Subject: Large gantry router for our sheet customers

Hello,

We sell woodworking machines to joiners, kitchen makers and sign shops. Many now buy 2 x 3 m sheets of board, plastic and artificial stone. We need a large three-axis CNC gantry router with a vacuum table, and expect to sell 100 a year.

The tool has to travel 2000 x 3000 x 300 mm, with 280 mm free under the gantry. We want 40 m/min across the table and 5 m/min vertically. The spindle should give 6 kW and 24,000 rpm and take our ER25 collets, with cutters up to 16 mm. A point approached from either side must repeat within 0.15 mm. The table carries 500 kg, evenly spread. Part sheets must hold without our covering the rest of the table, and thick blocks are held with our M8 clamps and DIN 508 T-nuts. The head also carries a 5 kg dust hood and cutter.

The machine gets a floor space of 4.2 m long by 3.2 m wide, under ducts at 1.85 m. It may weigh 2.8 t, because of the forklifts. The halls are dusty, they freeze in winter, and they run two shifts with nobody who greases machines. An emergency stop must be in reach on both sides of the gantry.

Supply is 380 V three-phase, with motors rated together at no more than 9.5 kW. We provide the control cabinet, which stands apart and must unplug, the dust extractor, and a vacuum pump that draws 0.8 bar through a 50 mm hose.

We are a steel fabricator with a machine shop. Our largest mill takes work 3 m long, and at this volume we will not pay for casting patterns. The works cost should stay below 20,000 euros without cabinet and pump.

Please send us a layout with your reasons.

Regards

**Design reasoning**

**1. What the work does to the machine**

The spindle gives 3.2 N m up to about 18,000 rpm, and 4.8 N m at its peak. On a 16 mm cutter that is 4.8 / 0.008 = 600 N, which is my cutting load. The other cases are 5 kN spread over the table, and a gantry that runs into its end stops at 0.667 m/s. I estimate the gantry with its head at 410 kg.

**2. The gantry moves and the table stands still**

A moving table would need its own 3.65 m plus 3 m of travel, or 6.65 m of floor. The brief allows 4.2 m. With a moving gantry the machine stays 3.73 m long.

**3. A bed that is longer than the mill**

The bed is welded from S235 tube: two side beams of 200 x 200 x 8, eleven cross members of 80 x 120 x 8, and six legs. Filling the side beams with concrete would damp them, but adds 2 x 0.184² x 3.63 x 2400 = 590 kg. On a planned 2.4 t that breaks the 2.8 t limit, so they stay hollow.

At 3650 mm the bed does not fit the 3 m mill, and milling it outside costs money on every machine. Instead, a 70 x 16 bright bar is welded along each side. Both bars get a 4 mm epoxy bed, cast against one ground master. That takes up a frame straightened to 2 mm.

The Y rails lie on the bed's side faces. On top they would face upward into the chips. Here the rail ends 1097 mm from the middle, under a table edge at 1100 mm. The rack lies below it with its teeth down.

**4. Rack drives, one on each side**

- A 32 mm screw with 32 mm lead would have to turn at 1250 rpm for 40 m/min. Over 3.3 m it whips at about 700 rpm. Racks have no such limit.
- A cross shaft at rack height would have to pass through the side beams. So each upright has its own servo.
- A module 2 pinion with 20 helical teeth moves 133.3 mm a turn. With a 5:1 reducer, 40 m/min is 1500 rpm, the motor's rated speed.
- Each motor's 5.4 N m gives 5.4 x 5 x 0.95 / 0.0212 = 1.2 kN. Leaving out the rotors' inertia, two of them can accelerate 410 kg at 5.9 m/s², or push with four times the 600 N of the cut. X uses the same unit, so three drives share their parts.
- The mesh is set to 0.06 mm by a jack screw. A reducer with 5 arcmin adds 0.03 mm. A cheaper one with 15 arcmin adds 0.093 mm and would miss the 0.15 mm.

**5. Beam and uprights**

The beam is a 150 x 250 x 8 steel tube on supports 2430 mm apart. A 600 N push at its middle bends it 600 x 2430³ / (48 x 210,000 x 23.4 million) = 0.04 mm. The same section in aluminium would give 0.11 mm.

At 2660 mm it fits the mill. Pads and rail seats are welded on, and their lands are milled after stress relief. Two dowels fix the beam on the right only. On the left the bolts' play takes up the distance between the Y rails.

**6. A head that stays under the ducts**

The Z screw's head plate ends at 1535 mm. A reducer and braked motor standing on it reach 1535 + 120 + 173 = 1828 mm, and a coupling and cover then pass 1.85 m. So the motor hangs behind the tower and drives the screw by a belt.

The screw is 25 x 10. A 3:1 reducer turns 1500 rpm into 5 m/min. Slide, spindle, hood and cutter weigh about 31 kg, or 304 N, against 4 kN from the drive. The motor has a spring brake, because this screw would run down by itself.

A steel retainer over the screw's bearings takes the reaction when the head pushes down. At 6 mm it would yield at about 2.9 kN, below the drive's 4 kN rating. It is 10 mm thick and bears 2.9 x (10 / 6)² = 8.1 kN, above the 6 kN peak.

The dust hood hangs on a 10 mm aluminium fork under the slide's lower edge, because a hood clamped to the spindle's nose would squeeze its bearings. The fork has four M6 threads for it, 162 x 60 mm apart. The hood's 49 N act 72 mm from the slide's back and pull the fork's screws with 49 x 72 / 10 = 353 N in all. One M6 screw of class 8.8 bears over 11 kN.

Tower, slide, shelf and head plate are milled from 6061, since X must accelerate them. The spindle is air-cooled, because water would freeze.

**7. A table that the machine cuts flat itself**

Eight phenolic laminate fields each have a valve, so a part sheet needs only its own zone. The operator lays foam cord in the 6 mm grooves round the work. A panel of 0.1 m² over a port is held with 0.08 x 100,000 = 8 kN. At a friction of 0.2 that resists 1.6 kN.

The spindle skims the fields in place, which removes the frame's errors. Everything it must not touch lies at least 2 mm lower, including the aluminium T-slot strips and edge profiles.

Cross members stand at most 400 mm apart. One carries about 630 N of the 5 kN and sags 0.037 mm over 1710 mm.

**8. Cables, oil and stops**

- The cabinet's cables plug into one connector on the bed. One chain serves the gantry and a second one the head.
- An electric pump feeds metered oil to every block, every pinion and the ball nut.
- A stop button sits on each drive housing.
- The gantry arrives at its stops with 0.5 x 410 x 0.667² = 91 J. Each Y buffer takes 150 J.

**Making, at 100 a year**

- Bed: sawn tube and laser-cut or plasma-cut plate, welded. Closed tubes need a 6.5 mm vent. The threads for table, rails and racks are cut in jigs after welding.
- Uprights and beam: welded with stock on their seats, then milled.
- Head: milled from plate and bar, with edge holes cut in jigs.
- Covers: 2 mm sheet, laser-cut and bent. Most M5 screws get 6.6 mm holes, since welded frames vary.
- Table: routed laminate and PVC. The T-slot sections are extruded and sawn.
- Pads, end washers and stop pins: turned.
- Bought: rails, blocks, racks, pinions, servos, reducers, ball screw, spindle, valves, chains, oil pump.

**Assembly and service**

1. Level the bed, cast the epoxy, then fit rails and racks.
2. Fit valves, underlay, hoses, fields and strips.
3. Slide on the blocks, fit the stop pins and edge profiles, and bolt on uprights and beam.
4. Fit the X rails and Y drives, then the tower, Z rails, screw and Z drive, then the X drive.
5. Fit slide, spindle and the hood's fork, then oil lines, chains and cables.
6. Fit the X stops and the drive housings with their stop buttons, test the stop circuit, tram the spindle and close the other covers.
7. Skim and groove the fields.

For service, the motor cover lifts off with its left side. The right side stays with the conduit. The vacuum filter is reached through the front panel on the right side.

**Check against the brief**

- Travel 2000 x 3000 x 300 mm: met.
- Free height: met, 900 - 620 = 280 mm under beam and tower.
- Speeds: met at rated motor speed.
- Spindle, collets and clamps: met, with 6 kW, 24,000 rpm, ER25 for shanks up to 16 mm, and 10 mm slots for DIN 508 nuts M8.
- Repeat within 0.15 mm: to be tested. Play is 0.09 mm at each rack's tightest place and larger elsewhere. How far it grows along the racks has to be worked out before release, as only 0.06 mm is left.
- Table load: met. A cross member bears 630 x 1710 / 8 / 87,500 = 1.5 N/mm², and S235 yields at 235.
- Part sheets: met for 0.1 m², at 1.6 kN against 600 N, if the work covers a port and plugs close the zone's others.
- Floor space: met, 3.73 x 2.91 m.
- Height: met. The cover ends at 1595 mm, and the conduit loop rises to about 1.67 m at the top of the stroke.
- Mass: planned at 2.4 t and estimated at 2.5 t, to be weighed.
- Motor rating: met, 6 + 4 x 0.85 = 9.4 kW.
- Hood and cutter: met. The Z drive bears their 5 kg, and the hood has its own fork under the slide.
- Cabinet and vacuum hose: met, by the bed's connector and a filter with a 50 mm outlet.
- Frost, dust and two shifts: to be tested. The life of rails, racks and screw must first be calculated.
- No greasing: met by 16 oil lines to blocks, pinions and nut, but someone must fill the pump's tank.
- Emergency stops: met beside the gantry. They travel with it, so the cabinet needs its own.
- Cost: not costed against the 20,000 euros yet, which must be done before release. Sawn tube, epoxy seats, open racks and one drive unit for three places serve it.

Weak spots that I leave open:

- The Z brake acts through the belt. If the belt breaks, the slide drops, so the need to hold it is missed. A brake on the screw itself, which also closes when the belt breaks, must be added before release. Its torque, its place on the screw, its wiring and the way it senses a broken belt have to be worked out. The model still lacks this brake.
- The cutter's tip can go 20 mm below the table's top, so that short bits reach it. Only the controller keeps long ones out. This stays open until a tool-length sensor, which the model lacks, sets its depth limit.
- The 12 mm spindle cable bends at 75 mm, about six diameters, and needs a chain-rated grade. Common screened ones ask for 7.5 diameters, or 90 mm, so the chains need a larger radius or the cable's maker must allow 75 mm.
- Nothing in the model guards people from the moving gantry or a thrown cutter. Guards must be worked out before release.

design.py (build123d, millimetres) builds the pieces and their assembly, and ends with product, the parts list, where each made piece names the folder of its shop programs. Its other words: bodies: what moves as one, the first standing still; joins: how the copies of a body hold; joints: a tree, each at 0 in the pose drawn; stops: copies that meet at the end of a range; couples: gears, screws, belts and cables; cables: drawn only; order: each copy with the way it comes from, and how far; show: about six seconds of the product at work; carries: the load of its use; yearly: how many are made in a year; spec: the ratings, loads, sizes and flows of such a product; drives: what moves each axis; tools: tool points with their payload. Part 1 of 5:

FILE: design.py
"""Three-axis gantry router with a vacuum table; travel 2000 x 3000 x 300, with 280 free under the gantry."""

from math import acos, atan, cos, degrees, hypot, pi, radians, sin, tan

from build123d import *
from build123d.topology.shape_core import SkipClean


RIGHT, LEFT, REAR, FRONT, UP, DOWN = (1, 0, 0), (-1, 0, 0), (0, 1, 0), (0, -1, 0), (0, 0, 1), (0, 0, -1)
BOTH = (1, -1)
ADD, CUT = Mode.ADD, Mode.SUBTRACT
ON_BASE = (Align.CENTER, Align.CENTER, Align.MIN)
HANGING = (Align.CENTER, Align.CENTER, Align.MAX)


def row(first, pitch, count):
    return [first + k * pitch for k in range(count)]


def centred(pitch, count):
    return row(-pitch * (count - 1) / 2, pitch, count)


def corners(x, y, about=(0, 0)):
    return [(about[0] + a * x, about[1] + b * y) for a in BOTH for b in BOTH]


# ---- Fasteners: ISO metric coarse
PITCH = {3: 0.5, 4: 0.7, 5: 0.8, 6: 1, 8: 1.25, 12: 1.75, 16: 2, 20: 2.5}
CLEAR = {3: 3.4, 4: 4.5, 5: 5.5, 6: 6.6, 8: 9, 12: 13.5, 16: 17.5}
CAP_HEAD = {3: 5.5, 4: 7, 5: 8.5, 6: 10, 8: 13, 12: 18, 16: 24}
COUNTERBORE = {5: 9, 6: 11, 8: 15, 16: 26}
KEY_SIZE = {3: 2.5, 4: 3, 5: 4, 6: 5, 8: 6, 12: 10, 16: 14}
SUNK_HEAD = 2.24
PIPE_D, PIPE_PITCH, PIPE_BORE = 26.44, 1.814, 19  # ISO 228 G3/4
LEAD_IN, SLIP, PRESS = 0.5, 0.03, 0.02  # a dowel has SLIP in the piece that lifts off it, and is PRESS tight in the other
SHEET, BEND_R = 2, 2
COVER_HOLE, COVER_PLAY = CLEAR[6], 0.5  # for M5 screws in bent and welded sheet

X_RANGE, Y_RANGE, Z_RANGE = [-1000, 1000], [-3000, 0], [-105, 195]  # the cutter's tip runs from 20 under the table's top up to the gantry's underside
OVERRUN, Z_RUN_OUT = 5, 10  # beyond each end of an axis a switch trips, and further on a buffer waits
Z_STOPS = [Z_RANGE[0] - Z_RUN_OUT, Z_RANGE[1] + Z_RUN_OUT]
WORK_FRONT = 88  # the spindle's axis at the front end of Y

# ---- Bed
BED_W, BED_L, FRAME_TOP = 2110, 3650, 600
SIDE_TUBE, SIDE_WALL = 200, 8
FRAME_BOTTOM = FRAME_TOP - SIDE_TUBE
SIDE_X = (BED_W - SIDE_TUBE) / 2
INNER_W = BED_W - 2 * SIDE_TUBE
FACE_T = 8
UNDERLAY_T = 20
CROSS_TOP = FRAME_TOP - UNDERLAY_T
CROSS_W, CROSS_H, CROSS_WALL, END_H = 80, 120, 8, 160
CROSS_Y = row(WORK_FRONT + 100, 400, 9)
VENT_D = 6.5  # every closed tube of the bed is vented for welding and stress relief
LEG, LEG_X, LEG_Y = 200, 920, (320, 1825, 3330)
FOOT_Z, FOOT_T, FLARE, FLARE_H, CHEEK_T, CHEEK_Y = 12, 20, 75, 235, 8, 84
LEG_Z = FOOT_Z + FOOT_T
LEG_H = FRAME_BOTTOM - FACE_T - LEG_Z
LEVEL_X, LEVEL_SCREW_L, PAD_D, PAD_T, PAD_BEVEL, PAD_SEAT, PAD_SEAT_D = 1058, 50, 70, 10, 4, 3, 21
TIE_W, TIE_H, TIE_Z = 150, 250, 100
TIE_L = 2 * LEG_X - LEG
TIE_FRONT = LEG_Y[0] - TIE_W / 2
SIDE_TIE, SIDE_TIE_OUT = 100, 1005
BAY = LEG_Y[1] - LEG_Y[0] - LEG
BAY_Y = [(a + b) / 2 for a, b in zip(LEG_Y, LEG_Y[1:])]
PANEL_Z, PANEL_H, PANEL_BAR, PANEL_SCREW_Z = 300, 196, 20, 65
PANEL_HOLES = corners((BAY - PANEL_BAR) / 2, PANEL_SCREW_Z)

# ---- Table
TABLE_W, TABLE_T, PLATE_W = 2200, 20, 2044
SKIM, BORDER = 2, 65  # the machine skims its own fields flat; all else on the table, and the border that it can't reach, lies so much lower
LOW_T = TABLE_T - SKIM
GROOVE, GROOVE_PITCH, GROOVES = 6, 37.5, 12
FIELD_PITCH, FIELD_L = (GROOVES + 1) * GROOVE_PITCH, WORK_FRONT + 1500
CROSS_GROOVE_Y = row(WORK_FRONT, 40, 38)
STRIP_W, STRIP_L, STRIP_GAP, STRIP_PLAY = 30, 550, 70, 0.4
STRIP_X, STRIP_Y = centred(FIELD_PITCH, 3), row(WORK_FRONT - 10, 800, 4)
STRIP_SCREW_Y, BEARER_W = row(25, 125, 5), 40  # each line of strips is screwed to a steel bearer
FILLER_L = STRIP_Y[1] - STRIP_Y[0] - STRIP_L - STRIP_GAP
FIELD_W, FIELD_X = FIELD_PITCH - STRIP_W, centred(FIELD_PITCH, 4)
FIELD_SCREW_X, FIELD_SCREW_SINK, FIELD_SINK_D, TABLE_WASHER_T = 5 * GROOVE_PITCH, 12, 19, 1.6
FIELD_HOLES = [(s * FIELD_SCREW_X, y) for s in BOTH for y in CROSS_Y[:4]]
TABLE_SCREW_X = sorted(x + s * FIELD_SCREW_X for x in FIELD_X for s in BOTH)
PORT_D, PORT_Y = 20, [CROSS_GROOVE_Y[k] for k in (8, 19, 33)]
PLUG_SEAT_D, PLUG_SEAT_DEPTH = 24, 14
CHANNEL_W, CHANNEL_L, CHANNEL_DEPTH, UNDERLAY_GAP, UNDERLAY_HOLE = 30, 1280, 8, 4, 9
CORD_D, CORD_DEPTH, CORD_OUT = 5, 3.5, 15  # a foam cord round each channel, squeezed 30%
UNDERLAY_Y, UNDERLAY_END = (CROSS_Y[0] + CROSS_Y[3]) / 2, 10
UNDERLAY_L, UNDERLAY_EDGE = 2 * (UNDERLAY_Y - UNDERLAY_END), BEARER_W / 2 + UNDERLAY_GAP
REAR_Y = 2 * FIELD_L
REAR_L = BED_L - REAR_Y
ZONE_Y, REAR_CORNER_Y = (UNDERLAY_Y, REAR_Y - UNDERLAY_Y), (REAR_Y + 60, BED_L - 60)
REAR_HOLES = [(x, CROSS_Y[-1] - REAR_Y) for x in TABLE_SCREW_X[1:-1]] + [(s * TABLE_SCREW_X[-1], y - REAR_Y) for s in BOTH for y in REAR_CORNER_Y]
SLOT_MOUTH, SLOT_W, SLOT_LIP, SLOT_FLOOR, SLOT_ACCESS = 10, 17, 5.5, 5.5, 14  # mouth and chamber of DIN 650 size 10, for DIN 508 nuts and DIN 787 bolts M8
EDGE_W, EDGE_SLOTS = (TABLE_W - PLATE_W) / 2, centred(26, 3)
EDGE_X = (TABLE_W + PLATE_W) / 4
EDGE_SCREW_Y, LEDGE_SCREW_Y = centred(300, 13), centred(240, 15)  # the inner slot is screwed to the side beam, the outer one to a ledge
LEDGE_W, LEDGE_T, LEDGE_L = 40, 20, 3400
EDGE_HOLES = [(EDGE_SLOTS[0], y) for y in EDGE_SCREW_Y] + [(EDGE_SLOTS[-1], y) for y in LEDGE_SCREW_Y]

# ---- Vacuum circuit
BOX_W, BOX_FRONT, BOX_Z, BOX_H = 1090, 100, 90, 300
VALVE_X, VALVE_Y, VALVE_Z, VALVE_HOLE, LEVER_L = centred(125, 8), 145, 241, 38, 90
VALVE_HALF, PIPE_THREAD, VALVE_BALL, STEM_OUT, HOSE_TAIL_H = 36, 12, 31, 52, 43
HOSE_D, HOSE_BORE, HOSE_STOP, CLIP_Z, CLIP_W = 32, 25, 9, 18, 9
MANIFOLD, MANIFOLD_WALL, MANIFOLD_PORT = 60, 6, 22
SOCKET_D, SOCKET_L = 32, 17  # DIN 2986 half socket
MANIFOLD_Z = VALVE_Z - VALVE_HALF - SOCKET_L - MANIFOLD / 2
MANIFOLD_L = BOX_W - 2 * SHEET - 2 * CHEEK_T
BOX_CHEEK_D, BOX_CHEEK_H, BOX_SCREWS = 137, 230, [(35, 25), (35, 205)]
BOX_CHEEK_Z = TIE_Z + 10
SPIGOT_D, SPIGOT_WALL, SPIGOT_L, SPIGOT_HOLE, SPIGOT_PORT = 48.3, 3.2, 290, 48.5, 40
SPIGOT_X = 460  # puts the filter within an arm's reach of the right side panel

# ---- Size 25 profile rails and their blocks
RAIL_W, RAIL_H, RAIL_GRIP, RAIL_PITCH = 23, 22, 13, 60
BLOCK_W, BLOCK_L, BLOCK_H, BLOCK_GAP, BLOCK_PLAY, BLOCK_CAP = 48, 84, 40, 5.5, 0.05, 13
BLOCK_HOLES, BLOCK_GRIP = corners(17.5, 17.5), 13
Y_RAIL_Z, Y_RAIL_L, Y_RAIL_HOLES = 513, 3570, centred(RAIL_PITCH, 60)
X_RAIL_L, X_SEAT_T, X_RAIL_HOLES, X_RAIL_SPAN = 2640, 15, centred(RAIL_PITCH, 44), 192
Z_RAIL_L, Z_RAIL_HOLES, Z_RAIL_X = 595, centred(RAIL_PITCH, 10), 65
# Bed, beam and uprights are stress relieved after welding. Beam and uprights are then milled; each rail and rack lies against a shoulder.
SEAT_W, SEAT_SHIFT, SHOULDER, SEAT_STOCK = 40, 3, 3, 5
Y_SEAT_W, Y_SEAT_T, Y_SEAT_SHIFT = 70, 16, 13  # one bar for rail and rack
BEDDING_T = 4  # the bed is too large for the mill: it is straightened to 2 mm, and both its seats are cast true in epoxy against one ground master
STOP_PIN_D, STOP_PIN_L, STOP_PIN_EDGE, STOP_PIN_Y = 32, 76, 1.5, (-1806, 1806)
STOP_PIN_SCREW, STOP_PIN_GRIP = 16, 55  # each pin stands on the steel of the seat, and bears 14 kN from its buffer
Y_SEAT_X = BED_W / 2 + Y_SEAT_T + BEDDING_T

# ---- Helical racks and pinions, module 2
MODULE, TEETH, TOOTH_PITCH, BACKLASH = 2, 20, 20 / 3, 0.06  # the jack screws set this backlash at the tightest place of each run
HELIX = acos(MODULE * pi / TOOTH_PITCH)
PRESSURE = atan(tan(radians(20)) / cos(HELIX))
PINION_R, TURN_PER_MM = TEETH * TOOTH_PITCH / (2 * pi), 360 / (TEETH * TOOTH_PITCH)
RACK, RACK_L, RACK_BACK, RACK_HOLE_Y, RACK_GRIP = 24, 1200, 22, 13, 17
RACK_HOLES, RACK_JOINT = centred(150, 8), 0.2  # the gap and the screws' play let a gauge rack set the pitch across each joint
RACK_SEAT_W, RACK_SEAT_SHIFT = 30, 11
Y_RACK_Z, Y_RACKS, X_RACKS = 464, centred(RACK_L, 3), centred(RACK_L, 2)

# ---- Drive unit: z runs from the reducer's flange toward the motor, y toward the rack
DRIVE_PLATE_W, DRIVE_PLATE_H, DRIVE_PLATE_T = 184, 110, 12
CLAMP_HOLES, CLAMP_SLOT, DRIVE_NOTCH = corners(80, 40), 15, 47
REDUCER, REDUCER_L, REDUCER_PILOT, REDUCER_SHAFT, REDUCER_RING = 90, 120, 80, 22, 70
REDUCER_HOLES = corners(50 * cos(pi / 4), 50 * sin(pi / 4))
RACK_RATIO, Z_RATIO = 5, 3
SERVO, SERVO_FLANGE_T, SERVO_PILOT, SERVO_SHAFT, SERVO_L, BRAKE_L = 130, 12, 110, 19, 137, 36
SERVO_HOLES = corners(72.5 * cos(pi / 4), 72.5 * sin(pi / 4))
PLUG_X, PLUG_Y, PLUG_BACK = 20, 72, 62
HUB_Z, HUB_L, HUB_NECK, HUB_NECK_D, RACK_OUT = -37, 24, 6, 34, 38
HUB_SCREW = (5, 14.5, 95)
END_WASHER_D, END_WASHER_T, SCREW_KEY_L, DRIVE_KEY_L = 28, 5, 18, 28
DRIVE_KEY_Z = HUB_Z + HUB_L + HUB_NECK - 0.5 - DRIVE_KEY_L / 2
CLAMP_WASHER_T = 4  # DIN 7349; it bridges the slot, and keeps the screw's tip inside the drive plate
BRUSH_X, BRUSH_T, BRUSH_PORT, BRUSH_WAY = 61, 14, 7, 10  # an oil brush on each pinion; its line comes through the drive plate and what carries it
BRUSH_HOLES = [(BRUSH_X + s * 13, 0) for s in BOTH]
JACK_L, JACK_W, JACK_Y, JACK_SCREW_X = 150, 20, -73, 62
SENSOR_D, SENSOR_L, DOG, DOG_T = 12, 48, 44, 20
DOG_L = 125  # a dog keeps its switch tripped all the way into the buffer
SENSOR_GAP, Z_SENSOR_GAP = 2, 1  # to steel and to aluminium; set by the switch's thread

# ---- Gantry
BEAM_L, BEAM_H, BEAM_D, BEAM_WALL, BEAM_CAP_T = 2660, 250, 150, 8, 5
BEAM_Y, BEAM_Z = 3300, 900
BEAM_TOP, GANTRY_Y = BEAM_Z + BEAM_H, BEAM_Y + BEAM_D / 2
SADDLE_L, SADDLE_T, SADDLE_GROOVE, PRONG_X = 380, 25, 2, 97
SADDLE_UP, SADDLE_DOWN, PRONG_DOWN = 77, 35, 158  # from the rail's middle
SADDLE_SEAT = BLOCK_W + 0.1
SADDLE_X = Y_SEAT_X + BLOCK_H - SADDLE_GROOVE
Y_BLOCK_Y, Y_SENSOR, HOUSING_SCREW_Y = 140, (125, 52), (36, 64)
DRIVE_DROP = Y_RAIL_Z - Y_RACK_Z + PINION_R
COLUMN_X, COLUMN_Z, COLUMN_H, COLUMN_W, COLUMN_D, COLUMN_T = SADDLE_X + SADDLE_T, 530, 335, 207, 180, 10
OUTER_LEAN, INNER_LEAN, EAR, EAR_H = 7, 4, 13, 25
INNER_WEB_Z = Y_RAIL_Z + SADDLE_UP - COLUMN_Z
CAPITAL_X, CAPITAL_W, CAPITAL_D, CAPITAL_T, BEAM_PAD_T, BEAM_PAD_EAR = 1215, 184, 246, 20, 15, 23
BEAM_BOLTS, BEAM_DOWELS, CAPITAL_WINDOW = corners(65, 106), [(0, 106), (0, -106)], 100
PAD_RELIEF_W, PAD_RELIEF = 40, 0.5  # the pad bears on two lands, under its bolts
CABLE_HOLE, BEAM_EXIT_X, OIL_HOLE, OIL_HOLE_X, OIL_EXIT_X = 50, 60, 20, -1050, 155
HAND_HOLE, HAND_COVER, HAND_COVER_HOLES = (90, 170), (130, 210), corners(55, 95)  # in each end of the beam, over the cables' corner
X_RACK_Y, X_RACK_Z = BEAM_D + RACK_SEAT_SHIFT + RACK_SEAT_W / 2, BEAM_TOP - RACK / 2  # on a ledge behind the beam; half its height shows above it
X_DRIVE_Y = X_RACK_Y + PINION_R
X_STOP_X, X_STOP_H, X_STOP_FOOT, X_STOP_W, X_STOP_T, X_BUFFER_Z = 1235, 70, 50, 80, 10, 38
X_STOP_HOLES = [(30, 22), (30, -22)]
X_BUFFER_D, X_BUFFER_L, Y_BUFFER_D, Y_BUFFER_L = 50, 45, 50, 40
Y_BUFFER_OUT = SADDLE_T / 2 + 1
HOUSING_OUT, HOUSING_Z, HOUSING_TOP, HOUSING_CHAMFER = 1455, 480, 680, (55, 60)
HOUSING_L = SADDLE_L + 0.4  # welded round a gauge of this length, so that its ends seat on the saddle
HOUSING_LIP_Z, SUMP_OUT, SUMP_Z, SUMP_W = 600, 1385, 360, 200
SUMP_SLOT_Y, SUMP_SLOT_W, SUMP_SLOT_L = 74, 20, 135
EDGE_STRIP_L, EDGE_STRIP_H, EDGE_STRIP_T, EDGE_STRIP_X = 150, 14, 2, 92  # on the lower edge of the left upright's front cheek; its middle lies so far from the saddle
GROMMET_BORE, GROMMET_FLATS, GROMMET_HEAD, GROMMET_PROUD, GROMMET_FLARE = 9, 15, 4, 1, 0.8  # in each saddle's spare M12 x 1 hole, round two oil lines
STOP_BUTTON_X, STOP_BUTTON_Y, STOP_BUTTON_D = 1310, 145, 22  # on top of each drive housing, behind the upright; IEC 60947-5-1 panel hole 22.5
PUMP_X, PUMP_Z, PUMP_HOLES = -900, -15, [(55, 80), (-55, 80)]
BOARD_L, BOARD_W, BOARD_T, BOARD_R, BOARD_HOLE, STANDOFF_H = 60, 44, 1.6, 2, 3.2, 10
BOARD_HOLES, CHEEK_BOARD = corners(26, 18), (100, 38)
BOARD_SOCKETS = [(0, -14), (-14, 13), (-2.5, 13), (12.5, 13)]  # trunk, two switches, and a third switch with the pump's output
(OILER_X, OILER_Y), OILER_T, OILER_PITCH, OILER_WAYS, UPRIGHT_WAYS = BOARD_HOLES[0], 15, 9, 5, 3

# ---- Carriage: on the tower x runs across, y up from its foot and z forward from its back
TOWER_W, TOWER_H, TOWER_T, TOWER_Z = 196, 600, 48, BEAM_Z
TOWER_LAND, TROUGH_W, TROUGH_FLOOR, SCREW_OUT = 45, 83, 20, 50
TOWER_BACK = -X_SEAT_T - BLOCK_H
X_BLOCK_X, X_BLOCK_Y = Z_RAIL_X + 0.5, [BEAM_H / 2 + s * X_RAIL_SPAN / 2 for s in BOTH]  # each block's screws straddle a Z rail
Z_RAIL_Y = TOWER_H / 2
SHELF_Z, SHELF_T, SHELF_D = X_RACK_Z + RACK_OUT, 25, 435
SHELF_Y, SHELF_DRIVE = SHELF_Z + SHELF_T / 2 - TOWER_Z, X_DRIVE_Y - TOWER_BACK
RIB_X, RIB_T, RIB_H, RIB_D, RIB_TIP = 88, 16, 170, 155, 25
RIB_BACK_HOLES, RIB_FOOT_HOLES = (55, 140), (45, 120)
SHELF_SCREW_X, SHELF_DOWEL_X, SHELF_GRIP = (-RIB_X, -28, 28, RIB_X), (-12, 12), 11
X_SENSOR, SHELF_BOARD, SHELF_EARTH, SHELF_OIL, SHELF_OIL_D = (-60, 95), (-75, 390), (62, 370), (0, 24), 16
SHELF_OILER_Y = 110
HEAD_Z, HEAD_T, HEAD_FRONT, HEAD_REAR, HEAD_GRIP = TOWER_Z + TOWER_H, 35, 29, 200, 26
HEAD_SCREWS, HEAD_DOWELS = [(x, 32) for x in (-86, -58, 58, 86)], [(28, 40), (-28, 40)]
JACK_POCKET_Y, JACK_POCKET, JACK_POCKET_DEPTH = 44, (48, 24, 7), 12  # room for a spanner's jaws round the belt's jack screw and its nut
THRUST_D, THRUST_BORE, THRUST_W, THRUST_CLEAR = 47, 20, 14, 39  # ISO 15 size 7204
THRUST_PROUD = 0.4  # the outer rings stand out of their seat, so that the retainer clamps them
THRUST_SEAT, THRUST_RELIEF = 2 * THRUST_W - THRUST_PROUD, 2 * THRUST_W + 2
RETAINER_W, RETAINER_D, RETAINER_T, RETAINER_HOLES = 78, 56, 10, corners(30, 19)
SCREW_D, SCREW_LEAD, SCREW_END, NUT_D, NUT_L, NUT_FLANGE = 25, 10, 17, 40, 85, 10  # DIN 69051 nut
NUT_HOLES = [(25.5 * cos(radians(a)), 25.5 * sin(radians(a))) for a in (-45, 0, 45, 135, 180, 225)]
PULLEY_D, PULLEY_TEETH, BELT_CENTRES, BELT_W = 46.6, 30, 137.5, 20  # HTD 5M
PULLEY_SEAT = -HUB_Z - HUB_L - THRUST_PROUD
TAIL_H, TAIL_W, TAIL_SCREW_X, TAIL_GRIP = 50, 78, 27, 39
TAIL_HOLES, TAIL_DOWELS = corners(TAIL_SCREW_X, 16, (0, TAIL_H / 2)), [(s * TAIL_SCREW_X, TAIL_H / 2) for s in BOTH]
TAIL_D, TAIL_BORE, TAIL_BEARING_W, TAIL_CLEAR = 32, 15, 9, 27  # ISO 15 size 6002
TAIL_FLOAT = 1  # the tail bearing slides so far each way in its seat as screw and tower grow
Z_BUFFER_D, Z_BUFFER_L = 38, 40
NUT_Y = TOWER_H - Z_BUFFER_L - Z_STOPS[1] - NUT_L + NUT_FLANGE
TAIL_Y = NUT_Y - NUT_FLANGE + Z_STOPS[0] - Z_BUFFER_L - TAIL_H
DUST_W, DUST_TOP_X, DUST_FOOT_X = 46, 32, 12
DUST_L = TOWER_H + HEAD_T - TAIL_Y
CAP_TOP, CAP_FRONT, CAP_SLOPE = 1595, -141, 120
COVER_REAR, COVER_SCREW_X = TOWER_BACK + SHELF_D + SHEET, 58
SHELF_COVER_Y, HEAD_COVER_Y = (75, 345), (-5, BELT_CENTRES)
CONDUIT_D, GLAND_D, CONDUIT_EXIT, CONDUIT_REACH = 28, 32, (130, 1525), 270

# ---- Slide and spindle
SLIDE_Z, SLIDE_H, SLIDE_T = 875, 405, 20
SLIDE_OUT = TOWER_LAND + BLOCK_H
Z_BLOCK_Y = (195, 360)
NUT_HOUSING_Y, NUT_HOUSING_W, NUT_HOUSING_H, NUT_HOUSING_BACK, NUT_RELIEF = TOWER_Z + NUT_Y - SLIDE_Z, 80, 60, 27, (50, 9)
Z_SENSORS = [(-30, NUT_Y + NUT_HOUSING_H + Z_RANGE[1] + OVERRUN), (-30, NUT_Y + Z_RANGE[0] - OVERRUN)]  # on the tower; the nut housing trips them
NUT_HOUSING_FRONT = SLIDE_OUT - SCREW_OUT
NUT_HOUSING_HOLES, NUT_HOUSING_DOWELS = ([(s * 32.5, y) for s in BOTH for y in heights] for heights in ((27, 50), (10,)))
SLIDE_OILER_Y, NUT_OIL = 392, (-34, 372)
SLIDE_OIL = [(s * 84, y + e * (BLOCK_L - BLOCK_CAP) / 2) for s in BOTH for y, e in zip(Z_BLOCK_Y, BOTH)]
SPINDLE_W, SPINDLE_D, SPINDLE_H, SPINDLE_Z, SPINDLE_AXIS = 120, 103, 330, 835, 51
NOSE_D, NOSE_L, NUT_END, CUTTER_OUT = 88, 42, 100, 30
SPINDLE_SCREW_X, SPINDLE_SCREW_Y, SPINDLE_FOOT_W, SPINDLE_FOOT_T = 69, (85, 185, 285), 158, 12
SPINDLE_HOLES, SPINDLE_DOWELS = [(s * SPINDLE_SCREW_X, y) for s in BOTH for y in SPINDLE_SCREW_Y], [(SPINDLE_SCREW_X, 235)]
# Tramming: two cams swing the spindle about its one dowel, and foil on the upper or the lower shim takes out its nod
TRAM_SHIM_T, TRAM_SHIM_W, CAM_D, CAM_H, CAM_THROW, CAM_Y = 1, 30, 16, 18, 1, 73
CAM_HOLES, SPINDLE_OUT = [(s * (SPINDLE_FOOT_W + CAM_D) / 2, CAM_Y) for s in BOTH], SLIDE_T + TRAM_SHIM_T + SPINDLE_AXIS
SPINDLE_TOP, TERMINAL, TERMINAL_H = SPINDLE_H + 40, (71, -10), 20
FAN_D, FAN_T, FAN_Z, DUCT_W, DUCT_D, JACKET_D = 86, 22, SPINDLE_H + 6, 112, 94, 100  # the fan is on the spindle's shaft; its four ducts have 2500 mm2
HOOD_Z, HOOD_H, HOOD_D, HOOD_BACK, HOOD_CHAMFER, HOOD_SCREW_Y = 935, 400, 140, 4, 27, (90, 250)
VENT_Z, VENT_X, VENT_L, VENT_W, VENT_SLOPE = row(58, 36, 8), 33, 54, 11, 28
MOUNT_L, MOUNT_T, MOUNT_ROOT, MOUNT_SLOT = 117, 10, 18, 128  # the dust hood's fork, under the slide and round the spindle's body
MOUNT_SCREW_X, MOUNT_HOLES = centred(50, 4), corners(81, 30, (0, -SPINDLE_OUT))

# ---- Cable chains and their trays
CHAIN_R, CHAIN_H, CHAIN_PITCH, CHAIN_SIDE, CHAIN_END, CHAIN_FOOT, CHAIN_HOLE = 75, 36, 45, 8.5, 40, 16, 25
X_CHAIN_W, X_CHAIN_Y, X_CHAIN_BEND, X_CHAIN_FIXED = 94, 345, 790, 215
X_CHAIN_MOVING, X_CHAIN_GAP = TOWER_W / 2 + SHEET + CHAIN_END / 2, 4  # its end lies beside the shelf and this far under it
X_BRACKET_Z = X_CHAIN_GAP + SHELF_T / 2
Y_CHAIN_W, Y_CHAIN_X, Y_CHAIN_BEND, Y_CHAIN_FIXED = 127, -1210, 3545, 1935
CHAIN_ARM_L, CHAIN_ARM_W, CHAIN_ARM_T, CHAIN_ARM_Y = 160, 20, 10, 84
CHAIN_OUT = CHAIN_R + CHAIN_H / 2
X_CHAIN_Z, Y_CHAIN_Z = SHELF_Z - X_CHAIN_GAP - CHAIN_OUT, Y_RAIL_Z - PRONG_DOWN - CHAIN_ARM_T - CHAIN_FOOT - CHAIN_OUT
TRAY_L, TRAY_W, TRAY_H, TRAY_ARM_X, TRAY_SCREW_Y = 1100, 176, 40, (-350, 100), 73
TRAY_DROP = CHAIN_OUT + SHEET
X_TRAY_X, Y_TRAY_Y, ARM_W, ARM_T = 735, (1950, 3050), 30, 15
BED_EARTH, BEAM_EARTHS, LUG_L, LUG_Z = 40, (30, 60), 24, 3.2  # from the root of a tray's arm
CONNECTOR_L, CONNECTOR_W, CONNECTOR_H = 130, 124, 80
CONNECTOR_Y, CONNECTOR_Z, CONNECTOR_PAD, CONNECTOR_PAD_T, CONNECTOR_EAR_T = 1050, 135, (170, 70), 12, 6  # on the left side tie, its sockets facing outward
TERMINAL_STRIP = CONNECTOR_L / 2 - 10
CONNECTOR_HOLES = corners(75, 22)
BULKHEAD_HOLES, BULKHEAD_T, BULKHEAD_INSERT = corners(55, 32), 5, (20, 45)  # the plug on the beam's back at which the X chain's cables begin

POWER, ENCODER, SPINDLE_CABLE, SIGNAL = (9, "orange rubber"), (6.5, "black rubber"), (12, "orange rubber"), (7, "grey rubber")
LEAD, EARTH, OIL_LINE, HOSE, CONDUIT = (4, "black rubber"), (4, "green plastic"), (4, "clear"), (HOSE_D, "grey plastic"), (CONDUIT_D, "black plastic")


def lanes(kinds):
    """Lays cables side by side about a chain's middle, each with a tenth of its diameter to spare."""
    widths = [1.1 * d for d, _ in kinds.values()]
    return {name: sum(widths) / 2 - sum(widths[:k]) - widths[k] / 2 for k, name in enumerate(kinds)}


TRUNK = {"stop": LEAD, "board 1": SIGNAL, "y left encoder": ENCODER, "y left power": POWER, "earth": EARTH, "board 2": SIGNAL, "y right encoder": ENCODER, "x encoder": ENCODER, "z encoder": ENCODER,
         "y right power": POWER, "x power": POWER, "z power": POWER, "spindle": SPINDLE_CABLE}
Y_LANE = lanes(TRUNK)
X_LANE = lanes({name: TRUNK.get(name, OIL_LINE) for name in ("spindle", "z power", "z encoder", "board 2", "oil", "x encoder", "x power", "earth")})
ENTRIES = {**{name: (-Y_LANE[name], (22, 36)[k % 2], d) for k, (name, (d, _)) in enumerate(TRUNK.items())},
           "bed earth": (-25, 47, EARTH[0])}  # y, z and diameter in the bed connector's wall


# ================================================================ Features


def frame(origin, z, x=None):
    return Plane(origin=origin, z_dir=z, x_dir=x).location


def facing(way, points):
    return [frame(p, way) for p in points]


def level(points, z):
    return [(x, y, z) for x, y in points]


def block(xs, ys, zs, mode=ADD):
    with Locations((min(xs), min(ys), min(zs))):
        Box(abs(xs[1] - xs[0]), abs(ys[1] - ys[0]), abs(zs[1] - zs[0]), align=Align.MIN, mode=mode)


def disc(d, z0, z1, mode=ADD):
    with Locations((0, 0, z0)):
        Cylinder(d / 2, z1 - z0, align=ON_BASE, mode=mode)


def holes(points, way, d, depth, lead_in=0):
    with Locations(*facing(way, points)):
        disc(d, -depth, 0, CUT)
        if lead_in:
            Cone(d / 2, d / 2 + lead_in, lead_in, align=HANGING, mode=CUT)


def counterbored(points, way, m, depth, grip):
    holes(points, way, CLEAR[m], depth)
    holes(points, way, COUNTERBORE[m], depth - grip)


def countersunk(points, way, m, depth):
    holes(points, way, CLEAR[m], depth, (SUNK_HEAD * m - CLEAR[m]) / 2)


def tapped(points, way, m, depth):
    """A blind thread; the tap drill runs three pitches deeper."""
    holes(points, way, m, depth)
    holes(points, way, round(m - PITCH[m] + 0.01, 1), depth + 3 * PITCH[m])


def clamp_slots(about, depth):
    with BuildSketch() as slots:
        with Locations(*[(about[0] + x, about[1] + y) for x, y in CLAMP_HOLES]):
            SlotOverall(CLAMP_SLOT, CLEAR[8], rotation=90)
    extrude(slots.sketch, depth, mode=CUT)


def rounded(w, h, r):
    with BuildSketch() as section:
        RectangleRounded(w, h, r)
    return section.sketch


def outline(points, r=0):
    with BuildSketch() as section:
        with BuildLine():
            Polyline(*points, close=True)
        make_face()
        if r:
            fillet(section.vertices(), r)
    return section.sketch


def hexagon(flats, z0, z1, mode=ADD):
    with BuildSketch(Plane.XY.offset(z0)) as section:
        RegularPolygon(flats / 2, 6, major_radius=False)
    extrude(section.sketch, z1 - z0, mode=mode)


def turned(points, mode=ADD):
    """A profile of (radius, z) points, revolved about z."""
    revolve(Plane.XZ * outline(points), Axis.Z, mode=mode)


def tube_radius(wall):
    return 1.5 * wall


def tube(w, h, wall):
    """EN 10210 hollow section."""
    with BuildSketch() as section:
        RectangleRounded(w, h, tube_radius(wall))
        RectangleRounded(w - 2 * wall, h - 2 * wall, tube_radius(wall) - wall, mode=CUT)
    return section.sketch


def folded(points):
    """The section of bent sheet: one face follows the points, and the metal lies to their left."""
    face = [Vector(p) for p in points]
    ways = [(b - a).normalized() for a, b in zip(face, face[1:])]
    lefts = [Vector(-w.Y, w.X) for w in ways]
    back = [p + (a + b) * (SHEET / (1 + a.dot(b))) for p, a, b in zip(face, [lefts[0], *lefts], [*lefts, lefts[-1]])]
    with BuildSketch() as section:
        add(outline(face + back[::-1]))
        for p, q, a, b in zip(face[1:], back[1:], ways, ways[1:]):
            outer, inner = (p, q) if a.cross(b).Z > 0 else (q, p)
            fillet(section.vertices().sort_by_distance(inner)[0], BEND_R)
            fillet(section.vertices().sort_by_distance(outer)[0], BEND_R + SHEET)
    return section.sketch


def along_x(section, x0, x1, mode=ADD):
    """Extrudes a section that is drawn in y and z."""
    extrude(Plane.YZ.offset(x0) * section, x1 - x0, dir=RIGHT, mode=mode)


def along_y(section, y0, y1, mode=ADD):
    """Extrudes a section that is drawn in x and z."""
    extrude(Plane.XZ.offset(-y0) * section, y1 - y0, dir=REAR, mode=mode)


def along_z(section, z0, z1, mode=ADD):
    extrude(Plane.XY.offset(z0) * section, z1 - z0, dir=UP, mode=mode)


# ================================================================ Bed


def side_beam_holes():
    field_y = [*CROSS_Y[:-1], *REAR_CORNER_Y]
    return [(TABLE_SCREW_X[-1] - SIDE_X, y) for y in field_y] + [(EDGE_X + EDGE_SLOTS[0] - SIDE_X, BED_L / 2 + y) for y in EDGE_SCREW_Y]


def make_right_side_beam():
    with BuildPart() as beam:
        along_y(tube(SIDE_TUBE, SIDE_TUBE, SIDE_WALL), FACE_T, BED_L - FACE_T)
        holes(level(side_beam_holes(), SIDE_TUBE / 2), UP, 6, SIDE_WALL)
        holes([(0, BAY_Y[0], -SIDE_TUBE / 2)], DOWN, VENT_D, SIDE_WALL)
    return beam.part


def make_left_side_beam():
    with BuildPart() as beam:
        mirror(make_right_side_beam(), Plane.YZ)
    return beam.part


def make_face_plate():
    with BuildPart() as plate:
        along_z(rounded(BED_W, SIDE_TUBE, 4), 0, FACE_T)
    return plate.part


def vented_tube(w, h, wall, length):
    """A tube along x, with a vent in its underside for the welding gas."""
    along_x(tube(w, h, wall), -length / 2, length / 2)
    holes([(length / 4, 0, -h / 2)], DOWN, VENT_D, wall)


def make_end_beam():
    with BuildPart() as beam:
        vented_tube(CROSS_W, END_H, SIDE_WALL, INNER_W)
    return beam.part


def make_cross_member():
    with BuildPart() as member:
        vented_tube(CROSS_W, CROSS_H, CROSS_WALL, INNER_W)
        holes([(x, 0, CROSS_H / 2) for x in TABLE_SCREW_X[1:-1]], UP, 6, CROSS_WALL)
    return member.part


def make_leg():
    with BuildPart() as leg:
        along_z(tube(LEG, LEG, SIDE_WALL), 0, LEG_H)
    return leg.part


def make_leg_cap():
    with BuildPart() as cap:
        along_z(rounded(LEG, LEG, tube_radius(SIDE_WALL)), 0, FACE_T)
    return cap.part


def make_leg_cheek():
    with BuildPart() as cheek:
        along_z(outline([(0, 0), (FLARE, 0), (FLARE, CHEEK_T), (3, FLARE_H), (0, FLARE_H)]), -CHEEK_T / 2, CHEEK_T / 2)
    return cheek.part


def make_foot_plate():
    with BuildPart() as foot:
        along_z(Pos(FLARE / 2 - 2, 0) * rounded(LEG + FLARE + 6, LEG + 10, 8), 0, FOOT_T)
        holes([(LEVEL_X - LEG_X, 0, FOOT_T)], UP, 20, FOOT_T)
        holes([(0, 0, FOOT_T)], UP, 30, FOOT_T)  # vents the leg
    return foot.part


def make_levelling_pad():
    r, seat = PAD_D / 2, PAD_SEAT_D / 2
    with BuildPart() as pad:
        turned([(0, 0), (r - 1, 0), (r, 1), (r, PAD_T - PAD_BEVEL), (r - PAD_BEVEL, PAD_T), (seat + LEAD_IN, PAD_T), (seat, PAD_T - LEAD_IN), (seat, PAD_T - PAD_SEAT), (0, PAD_T - PAD_SEAT)])
    return pad.part


def make_cross_tie():
    with BuildPart() as tie:
        vented_tube(TIE_W, TIE_H, CROSS_WALL, TIE_L)
    return tie.part


def make_front_tie():
    with BuildPart() as tie:
        vented_tube(TIE_W, TIE_H, CROSS_WALL, TIE_L)
        holes([(SPIGOT_X, -TIE_W / 2, MANIFOLD_Z - TIE_Z - TIE_H / 2)], FRONT, SPIGOT_HOLE, TIE_W)
    return tie.part


def make_side_tie():
    with BuildPart() as tie:
        vented_tube(SIDE_TIE, SIDE_TIE, CROSS_WALL, BAY)
    return tie.part


def make_panel_bar():
    with BuildPart() as bar:
        Box(PANEL_BAR, 2 * PANEL_SCREW_Z + 30, PANEL_BAR, align=HANGING)
        holes([(0, s * PANEL_SCREW_Z, 0) for s in BOTH], UP, 5, PANEL_BAR)
    return bar.part


def make_side_panel():
    with BuildPart() as panel:
        along_z(rounded(BAY - 2, PANEL_H, 4), 0, SHEET)
        holes(level(PANEL_HOLES, SHEET), UP, COVER_HOLE, SHEET)
    return panel.part


def make_connector_pad():
    with BuildPart() as pad:
        Box(*CONNECTOR_PAD, CONNECTOR_PAD_T, align=HANGING)
        holes(level(CONNECTOR_HOLES, 0), UP, 6, CONNECTOR_PAD_T)
    return pad.part


def rack_screws(racks):
    return [x + a for x in racks for a in RACK_HOLES]


def y_seat_points():
    """The screws of a Y rail and its racks. The rail's middle lies on y, and x points down."""
    return [(0, y) for y in Y_RAIL_HOLES] + [(Y_RAIL_Z - Y_RACK_Z - RACK_HOLE_Y, y) for y in rack_screws(Y_RACKS)]


def make_y_rail_seat():
    with BuildPart() as seat:
        block((Y_SEAT_SHIFT - Y_SEAT_W / 2, Y_SEAT_SHIFT + Y_SEAT_W / 2), (-BED_L / 2, BED_L / 2), (-BEDDING_T - Y_SEAT_T, -BEDDING_T))
        holes(level(y_seat_points(), -BEDDING_T), UP, 6, Y_SEAT_T)
        holes([(0, y, -BEDDING_T) for y in STOP_PIN_Y], UP, STOP_PIN_SCREW, Y_SEAT_T)
    return seat.part


def make_y_bedding():
    """The rail rests on its rib and the racks bear up against it. It ends above the roots of their teeth, clear of the pinion."""
    pitch_line = Y_RAIL_Z - Y_RACK_Z
    with BuildPart() as bedding:
        block((-RAIL_W / 2 - 2, pitch_line - 2 * MODULE), (-Y_RAIL_L / 2, Y_RAIL_L / 2), (-BEDDING_T, 0))
        block((RAIL_W / 2, pitch_line - RACK_BACK), (-Y_RAIL_L / 2, Y_RAIL_L / 2), (0, SHOULDER))
        holes(level(y_seat_points(), 0), UP, CLEAR[6], BEDDING_T)
    return bedding.part


def make_stop_pin():
    r, edge = STOP_PIN_D / 2, STOP_PIN_EDGE
    with BuildPart() as pin:
        turned([(0, 0), (r - LEAD_IN, 0), (r, LEAD_IN), (r, STOP_PIN_L - edge), (r - edge, STOP_PIN_L), (0, STOP_PIN_L)])
        counterbored([(0, 0, STOP_PIN_L)], UP, STOP_PIN_SCREW, STOP_PIN_L, STOP_PIN_GRIP)
    return pin.part


def make_home_dog():
    with BuildPart() as dog:
        Box(DOG_L, DOG, DOG_T)
    return dog.part


def tray_arm(reach):
    """Carries a tray whose middle lies reach from the arm's root."""
    block((0, reach + TRAY_W / 2), (-ARM_W / 2, ARM_W / 2), (-ARM_T, 0))
    holes([(reach + s * TRAY_SCREW_Y, 0, 0) for s in BOTH], UP, 5, ARM_T)


def make_y_tray_arm():
    with BuildPart() as arm:
        tray_arm(-Y_CHAIN_X - SIDE_TIE_OUT)
        holes([(BED_EARTH, 0, 0)], UP, 6, ARM_T)
    return arm.part


def make_chain_tray():
    w = TRAY_W / 2
    with BuildPart() as tray:
        along_x(folded([(-w, TRAY_H), (-w, 0), (w, 0), (w, TRAY_H)]), 0.5 - TRAY_L / 2, TRAY_L / 2 - 0.5)
        holes([(x, s * TRAY_SCREW_Y, SHEET) for x in TRAY_ARM_X for s in BOTH], UP, COVER_HOLE, SHEET)
        holes([(x, s * CHAIN_HOLE, SHEET) for x in (X_CHAIN_FIXED - X_TRAY_X, Y_CHAIN_FIXED - Y_TRAY_Y[0]) for s in BOTH], UP, CLEAR[6], SHEET)
    return tray.part


# ================================================================ Table


def field_grooves(side):
    """The lengthwise grooves of a field; an outer one (side 1 or -1) has one more."""
    inner = centred(GROOVE_PITCH, GROOVES)
    return sorted(inner + [side * (inner[-1] + GROOVE_PITCH)] * abs(side))


def table_screw_holes(points):
    holes(level(points, TABLE_T), UP, CLEAR[6], TABLE_T)
    holes(level(points, TABLE_T), UP, FIELD_SINK_D, FIELD_SCREW_SINK)


def vacuum_field(side):
    """The operator lays foam cord in the grooves round the work and plugs the ports outside it, or lays a porous spoilboard over them."""
    xs, ys, border = field_grooves(side), CROSS_GROOVE_Y, PLATE_W / 2 - FIELD_X[-1]
    block((-border if side < 0 else -FIELD_W / 2, border if side > 0 else FIELD_W / 2), (0, FIELD_L), (0, TABLE_T))
    block((-FIELD_W, FIELD_W), (0, BORDER), (LOW_T, TABLE_T), CUT)
    holes([(0, y, TABLE_T) for y in PORT_Y], UP, PORT_D, TABLE_T)
    holes([(0, y, TABLE_T) for y in PORT_Y], UP, PLUG_SEAT_D, PLUG_SEAT_DEPTH)
    table_screw_holes(FIELD_HOLES)
    with BuildSketch() as grid:
        with Locations(((xs[0] + xs[-1]) / 2, (ys[0] + ys[-1]) / 2)):
            RectangleRounded(xs[-1] - xs[0] + GROOVE, ys[-1] - ys[0] + GROOVE, GROOVE / 2)
            with GridLocations(GROOVE_PITCH, ys[1] - ys[0], len(xs) - 1, len(ys) - 1):
                Rectangle(GROOVE_PITCH - GROOVE, ys[1] - ys[0] - GROOVE, mode=CUT)
    with SkipClean():
        extrude(Plane.XY.offset(TABLE_T - GROOVE) * grid.sketch, TABLE_T, dir=UP, clean=False, mode=CUT)


def make_inner_field():
    with BuildPart() as field:
        vacuum_field(0)
    return field.part


def make_right_field():
    with BuildPart() as field:
        vacuum_field(1)
    return field.part


def make_left_field():
    with BuildPart() as field:
        vacuum_field(-1)
    return field.part


def make_rear_plate():
    with BuildPart() as plate:
        block((-PLATE_W / 2, PLATE_W / 2), (0, REAR_L), (0, LOW_T))
        table_screw_holes(REAR_HOLES)
    return plate.part


def make_port_plug():
    """Its disc lies under the grooves' floor, and it is pulled by its knob. Each zone has two, for the ports that the work doesn't cover."""
    r = PLUG_SEAT_D / 2 + 0.2
    with BuildPart() as plug:
        turned([(0, 0), (r - 1, 0), (r, 1), (r, 6), (3, 6), (3, 9), (5, 9), (5, 11), (0, 11)])
    return plug.part


def round_channel(out):
    with BuildSketch() as section:
        SlotOverall(CHANNEL_L + 2 * out, CHANNEL_W + 2 * out, rotation=90)
    return section.sketch


def make_channel_seal():
    path = round_channel(CORD_OUT).face().outer_wire()
    with BuildPart() as cord:
        with BuildSketch(Plane(origin=path @ 0, z_dir=path % 0)):
            Circle(CORD_D / 2)
        sweep(path=path)
    return cord.part


def underlay(x0, x1, middle):
    """Lies under one field; a channel with a sealing cord round it joins the field's ports to its hose."""
    block((x0, x1), (-UNDERLAY_L / 2, UNDERLAY_L / 2), (0, UNDERLAY_T))
    along_z(Pos(middle, 0) * round_channel(0), UNDERLAY_T - CHANNEL_DEPTH, UNDERLAY_T, CUT)
    along_z(Pos(middle, 0) * (round_channel(CORD_OUT + GROOVE / 2) - round_channel(CORD_OUT - GROOVE / 2)), UNDERLAY_T - CORD_DEPTH, UNDERLAY_T, CUT)
    holes([(middle, 0, 0)], DOWN, PIPE_D, UNDERLAY_T - CHANNEL_DEPTH)
    holes([(x, y - UNDERLAY_Y, UNDERLAY_T) for x in TABLE_SCREW_X if x0 < x < x1 for y in CROSS_Y[:4]], UP, UNDERLAY_HOLE, UNDERLAY_T)


def make_underlay():
    with BuildPart() as panel:
        underlay(UNDERLAY_EDGE, FIELD_PITCH - UNDERLAY_EDGE, FIELD_X[2])
    return panel.part


def make_outer_underlay():
    with BuildPart() as panel:
        underlay(FIELD_PITCH + UNDERLAY_EDGE, INNER_W / 2 - UNDERLAY_GAP, FIELD_X[3])
    return panel.part


def make_rear_underlay():
    with BuildPart() as panel:
        block((UNDERLAY_GAP - INNER_W / 2, INNER_W / 2 - UNDERLAY_GAP), (0, REAR_L - UNDERLAY_END), (0, UNDERLAY_T))
        holes([(x, y, UNDERLAY_T) for x, y in REAR_HOLES if abs(x) < INNER_W / 2], UP, UNDERLAY_HOLE, UNDERLAY_T)
    return panel.part


def make_strip_bearer():
    with BuildPart() as bar:
        block((-BEARER_W / 2, BEARER_W / 2), (UNDERLAY_END, REAR_Y - UNDERLAY_END), (0, UNDERLAY_T))
        holes([(0, start + y, UNDERLAY_T) for start in STRIP_Y for y in STRIP_SCREW_Y], UP, 6, UNDERLAY_T)
    return bar.part


def make_edge_ledge():
    """Its root lies on x = 0, its top on z = 0."""
    with BuildPart() as bar:
        block((0, LEDGE_W), (-LEDGE_L / 2, LEDGE_L / 2), (-LEDGE_T, 0))
        holes([(EDGE_X + EDGE_SLOTS[-1] - BED_W / 2, y, 0) for y in LEDGE_SCREW_Y], UP, 6, LEDGE_T)
    return bar.part


def slotted_section(width, slots):
    with BuildSketch() as section:
        Rectangle(width, LOW_T, align=(Align.CENTER, Align.MIN))
        with Locations(*[(x, SLOT_FLOOR) for x in slots]):
            Rectangle(SLOT_W, LOW_T - SLOT_FLOOR - SLOT_LIP, align=(Align.CENTER, Align.MIN), mode=CUT)
            Rectangle(SLOT_MOUTH, LOW_T, align=(Align.CENTER, Align.MIN), mode=CUT)
        fillet(section.vertices(), 0.6)
    return section.sketch


def slot_screw_holes(points):
    holes(level(points, LOW_T), UP, SLOT_ACCESS, SLOT_LIP)
    countersunk(level(points, SLOT_FLOOR), UP, 6, SLOT_FLOOR)


def make_t_slot_strip():
    with BuildPart() as strip:
        along_y(slotted_section(STRIP_W - STRIP_PLAY, [0]), 0, STRIP_L)
        slot_screw_holes([(0, y) for y in STRIP_SCREW_Y])
    return strip.part


def make_edge_profile():
    with BuildPart() as profile:
        along_y(slotted_section(EDGE_W - STRIP_PLAY, EDGE_SLOTS), -BED_L / 2, BED_L / 2)
        slot_screw_holes(EDGE_HOLES)
    return profile.part


def filler(length):
    block(((STRIP_PLAY - STRIP_W) / 2, (STRIP_W - STRIP_PLAY) / 2), (0, length - STRIP_PLAY), (0, LOW_T))


def make_long_filler():
    with BuildPart() as piece:
        filler(FILLER_L)
    return piece.part


def make_end_filler():
    with BuildPart() as piece:
        filler(STRIP_Y[0])
    return piece.part


# ================================================================ Vacuum circuit


def make_valve_box():
    """Its front lies on y = 0, its bottom on z = 0."""
    w, depth, bend = BOX_W / 2, TIE_FRONT - BOX_FRONT - 1, BEND_R + SHEET
    with BuildPart() as box:
        along_z(folded([(-w, depth), (-w, 0), (w, 0), (w, depth)]), bend + 3, BOX_H)
        along_x(folded([(0, BOX_H), (0, 0), (40, 0)]), bend - w, w - bend)
        holes([(x, 0, VALVE_Z - BOX_Z) for x in VALVE_X], FRONT, VALVE_HOLE, SHEET)
        holes([(w, depth + 1 - y, BOX_CHEEK_Z + z - BOX_Z) for y, z in BOX_SCREWS], RIGHT, COVER_HOLE, BOX_W)
    return box.part

def make_box_cheek():
    with BuildPart() as cheek:
        block((0, BOX_CHEEK_D), (0, BOX_CHEEK_H), (-CHEEK_T / 2, CHEEK_T / 2))
        fillet(cheek.edges().filter_by(Axis.Z).group_by(Axis.X)[-1], 8)
        holes(level(BOX_SCREWS, CHEEK_T / 2), UP, 5, CHEEK_T)
    return cheek.part


def make_manifold():
    with BuildPart() as manifold:
        along_x(tube(MANIFOLD, MANIFOLD, MANIFOLD_WALL), -MANIFOLD_L / 2, MANIFOLD_L / 2)
        holes([(x, 0, MANIFOLD / 2) for x in VALVE_X], UP, MANIFOLD_PORT, MANIFOLD_WALL)
        holes([(SPIGOT_X, MANIFOLD / 2, 0)], REAR, SPIGOT_PORT, MANIFOLD_WALL)
    return manifold.part


def make_spigot():
    with BuildPart() as spigot:
        disc(SPIGOT_D, 0, SPIGOT_L)
        disc(SPIGOT_D - 2 * SPIGOT_WALL, 0, SPIGOT_L, CUT)
    return spigot.part


def make_valve_body():
    """The air passes along z; the stem points to the front."""
    with BuildPart() as body:
        turned([(0, -26), (15, -26), (21, -14), (21, 14), (15, 24), (0, 24)])
        hexagon(32, -VALVE_HALF, -24)
        hexagon(32, VALVE_HALF - 14, VALVE_HALF)
        disc(PIPE_D, -VALVE_HALF - PIPE_THREAD, -VALVE_HALF)
        with Locations(frame((0, 0, 0), FRONT, RIGHT)):
            disc(22, 0, 38)
            disc(10.1, 0, 38, CUT)
        disc(PIPE_BORE, -VALVE_HALF - PIPE_THREAD, VALVE_HALF, CUT)
        disc(PIPE_D, VALVE_HALF - PIPE_THREAD, VALVE_HALF, CUT)
        Sphere(VALVE_BALL / 2 + 0.05, mode=CUT)
        block((-12, 2), (-38, -33), (-12, 2), CUT)  # the stem's lug turns a quarter in this notch
    return body.part


def make_valve_ball():
    with BuildPart() as ball:
        Sphere(VALVE_BALL / 2)
        holes([(VALVE_BALL, 0, 0)], RIGHT, PIPE_BORE, 2 * VALVE_BALL)
        with Locations(frame((0, 0, 0), FRONT, RIGHT)):
            disc(10, 12, STEM_OUT + 3)
            disc(8, STEM_OUT + 3, STEM_OUT + 14)
        block((-10, 0), (-37.5, -33.5), (-1.95, 1.95))
        for s in BOTH:
            block((-6, 6), (-STEM_OUT - 3, -STEM_OUT), (4 * s, 6 * s), CUT)
    return ball.part


def make_valve_lever():
    with BuildPart() as lever:
        with BuildSketch():
            Circle(11)
            Rectangle(30, 14, align=(Align.MAX, Align.CENTER))
            with BuildSketch(mode=CUT):
                Circle(5.05)
                Rectangle(12, 8.1, mode=Mode.INTERSECT)
        extrude(amount=3)
        along_z(Pos(-(LEVER_L + 24) / 2, 0) * rounded(LEVER_L - 24, 18, 6), -1.5, 4.5)
    return lever.part


def make_hose_tail():
    barbs = [p for z in (14, 23, 32) for p in ((11.5, z), (13, z), (11.5, z + 8))]
    with BuildPart() as tail:
        disc(PIPE_D, 2 - PIPE_THREAD, 0)
        hexagon(32, 0, 8)
        turned([(0, 8), (11.5, 8), *barbs, (11.5, HOSE_TAIL_H), (0, HOSE_TAIL_H)])
        disc(PIPE_BORE, -PIPE_THREAD, HOSE_TAIL_H, CUT)
    return tail.part


def make_hose_clip():
    with BuildPart() as clip:
        disc(HOSE_D + 1, 0, CLIP_W)
        with BuildSketch() as head:
            with Locations((-HOSE_D / 2 - 4, CLIP_W / 2)):
                RegularPolygon(3.5, 6, major_radius=False)
        along_x(head.sketch, 7, 13)
        block((-7, 7), (-HOSE_D / 2 - 9, 1 - HOSE_D / 2), (-1, CLIP_W + 1))
        disc(HOSE_D - 0.6, -1, CLIP_W + 1, CUT)
    return clip.part


def make_vacuum_filter():
    """Its cuff and clip take the spigot; the pump's 50 mm hose goes on the far end."""
    r = SPIGOT_D / 2
    with BuildPart() as can:
        turned([(r, -40), (29, -40), (29, -26), (31, -26), (31, -14), (29, -14), (29, 4), (64, 4), (70, 10), (70, 190), (73, 190), (73, 205), (66, 214), (25, 214), (25, 260),
                (21, 260), (21, 210), (66, 210), (66, 10), (21, 10), (21, 0), (r, 0)])
    return can.part


# ================================================================ Guides, racks and drive units


def rail_section(play=0):
    w, waist = RAIL_W / 2, RAIL_W / 2 - 3
    half = [(w, 0), (w, 7), (waist, 10), (waist, 14), (w, 17), (w, RAIL_H - 2.5), (w - 2.5, RAIL_H)]
    with BuildSketch() as section:
        add(outline(half + [(-x, z) for x, z in half[::-1]]))
        if play:
            offset(amount=play, kind=Kind.INTERSECTION)
    return section.sketch


def rail(length, places):
    with BuildPart() as bar:
        along_y(rail_section(), -length / 2, length / 2)
        counterbored([(0, y, RAIL_H) for y in places], UP, 6, RAIL_H, RAIL_GRIP)
    return bar.part


def make_y_rail():
    return rail(Y_RAIL_L, Y_RAIL_HOLES)


def make_x_rail():
    return rail(X_RAIL_L, X_RAIL_HOLES)


def make_z_rail():
    return rail(Z_RAIL_L, Z_RAIL_HOLES)


def make_guide_block():
    w, steel = BLOCK_W / 2, BLOCK_L / 2 - BLOCK_CAP
    with BuildPart() as carrier:
        block((1 - w, w - 1), (-BLOCK_L / 2, BLOCK_L / 2), (BLOCK_GAP, BLOCK_H - 1))
        block((-w, w), (-steel, steel), (BLOCK_GAP, BLOCK_H))
        along_y(rail_section(BLOCK_PLAY), -BLOCK_L, BLOCK_L, CUT)
        holes(level(BLOCK_HOLES, BLOCK_H), UP, 6, 9)
    return carrier.part


def make_rack():
    """Its pitch line lies on x, with a gap at the origin halfway across."""
    flank, lean = tan(PRESSURE), RACK / 2 * tan(HELIX)
    tip, root = (TOOTH_PITCH / 4 + BACKLASH / 2 + h * flank for h in (MODULE, -1.25 * MODULE))
    gaps = row(-RACK_L / 2 - 2 * TOOTH_PITCH - lean, TOOTH_PITCH, round(RACK_L / TOOTH_PITCH) + 5)
    teeth = [p for x in gaps for p in ((x - tip, -MODULE), (x - root, 1.25 * MODULE), (x + root, 1.25 * MODULE), (x + tip, -MODULE))]
    with BuildPart() as rack:
        extrude(outline([*teeth, (teeth[-1][0], RACK_BACK), (teeth[0][0], RACK_BACK)]), RACK / cos(HELIX), dir=(sin(HELIX), 0, cos(HELIX)))
        block(((RACK_JOINT - RACK_L) / 2, (RACK_L - RACK_JOINT) / 2), (-RACK, RACK), (0, RACK), Mode.INTERSECT)
        counterbored([(x, RACK_HOLE_Y, RACK) for x in RACK_HOLES], UP, 6, RACK, RACK_GRIP)
    return rack.part


def keyed_bore(d, key, neck):
    """A bore H7 for a shaft k6, with a DIN 6885 keyway toward +y. A neck lengthens the hub."""
    if neck:
        disc(HUB_NECK_D, HUB_L, HUB_L + neck)
    disc(d, 0, HUB_L + neck, CUT)
    block((-key / 2, key / 2), (0, d / 2 + key / 2 - 0.2), (0, HUB_L + neck), CUT)


def keyway(d, key, z):
    along_y(Pos(0, z) * key_section(key), d / 2 - 0.6 * key, d, CUT)


def key_section(key):
    with BuildSketch() as section:
        SlotOverall(SCREW_KEY_L, key, rotation=90)
    return section.sketch


def make_screw_key():
    with BuildPart() as key:
        along_y(key_section(5), -3, 2)
    return key.part


def make_drive_key():
    with BuildPart() as key:
        block((-3, 3), (-3.5, 2.5), (-DRIVE_KEY_L / 2, DRIVE_KEY_L / 2))
    return key.part


def make_pinion():
    """Left-hand helix; halfway across, a tooth points to +y."""
    base, twist = PINION_R * cos(PRESSURE), degrees(HUB_L * tan(HELIX) / PINION_R)

    def flank(r, middle, side):
        roll = acos(min(base / r, 1))
        a = middle + side * (pi / (2 * TEETH) + tan(PRESSURE) - PRESSURE - tan(roll) + roll)
        return r * cos(a), r * sin(a)

    root, radii = PINION_R - 1.25 * MODULE, (base, PINION_R, PINION_R + MODULE)
    middles = row(radians(90 + twist / 2), 2 * pi / TEETH, TEETH + 1)
    with BuildSketch() as section:
        with BuildLine():
            for a, following in zip(middles, middles[1:]):
                for side in BOTH:
                    Line(flank(root, a, side), flank(base, a, side))
                    ThreePointArc(*[flank(r, a, side) for r in radii])
                Line(flank(radii[-1], a, -1), flank(radii[-1], a, 1))
                Line(flank(root, a, 1), flank(root, following, -1))
        make_face()
    with BuildPart() as pinion:
        add(Solid.extrude_linear_with_rotation(section.face(), (0, 0, 0), (0, 0, HUB_L), -twist))
        keyed_bore(REDUCER_SHAFT, 6, HUB_NECK)
    return pinion.part


def make_end_washer():
    r = END_WASHER_D / 2
    with BuildPart() as washer:
        turned([(0, 0), (r - LEAD_IN, 0), (r, LEAD_IN), (r, END_WASHER_T - LEAD_IN), (r - LEAD_IN, END_WASHER_T), (0, END_WASHER_T)])
        countersunk([(0, 0, END_WASHER_T)], UP, 6, END_WASHER_T)
    return washer.part
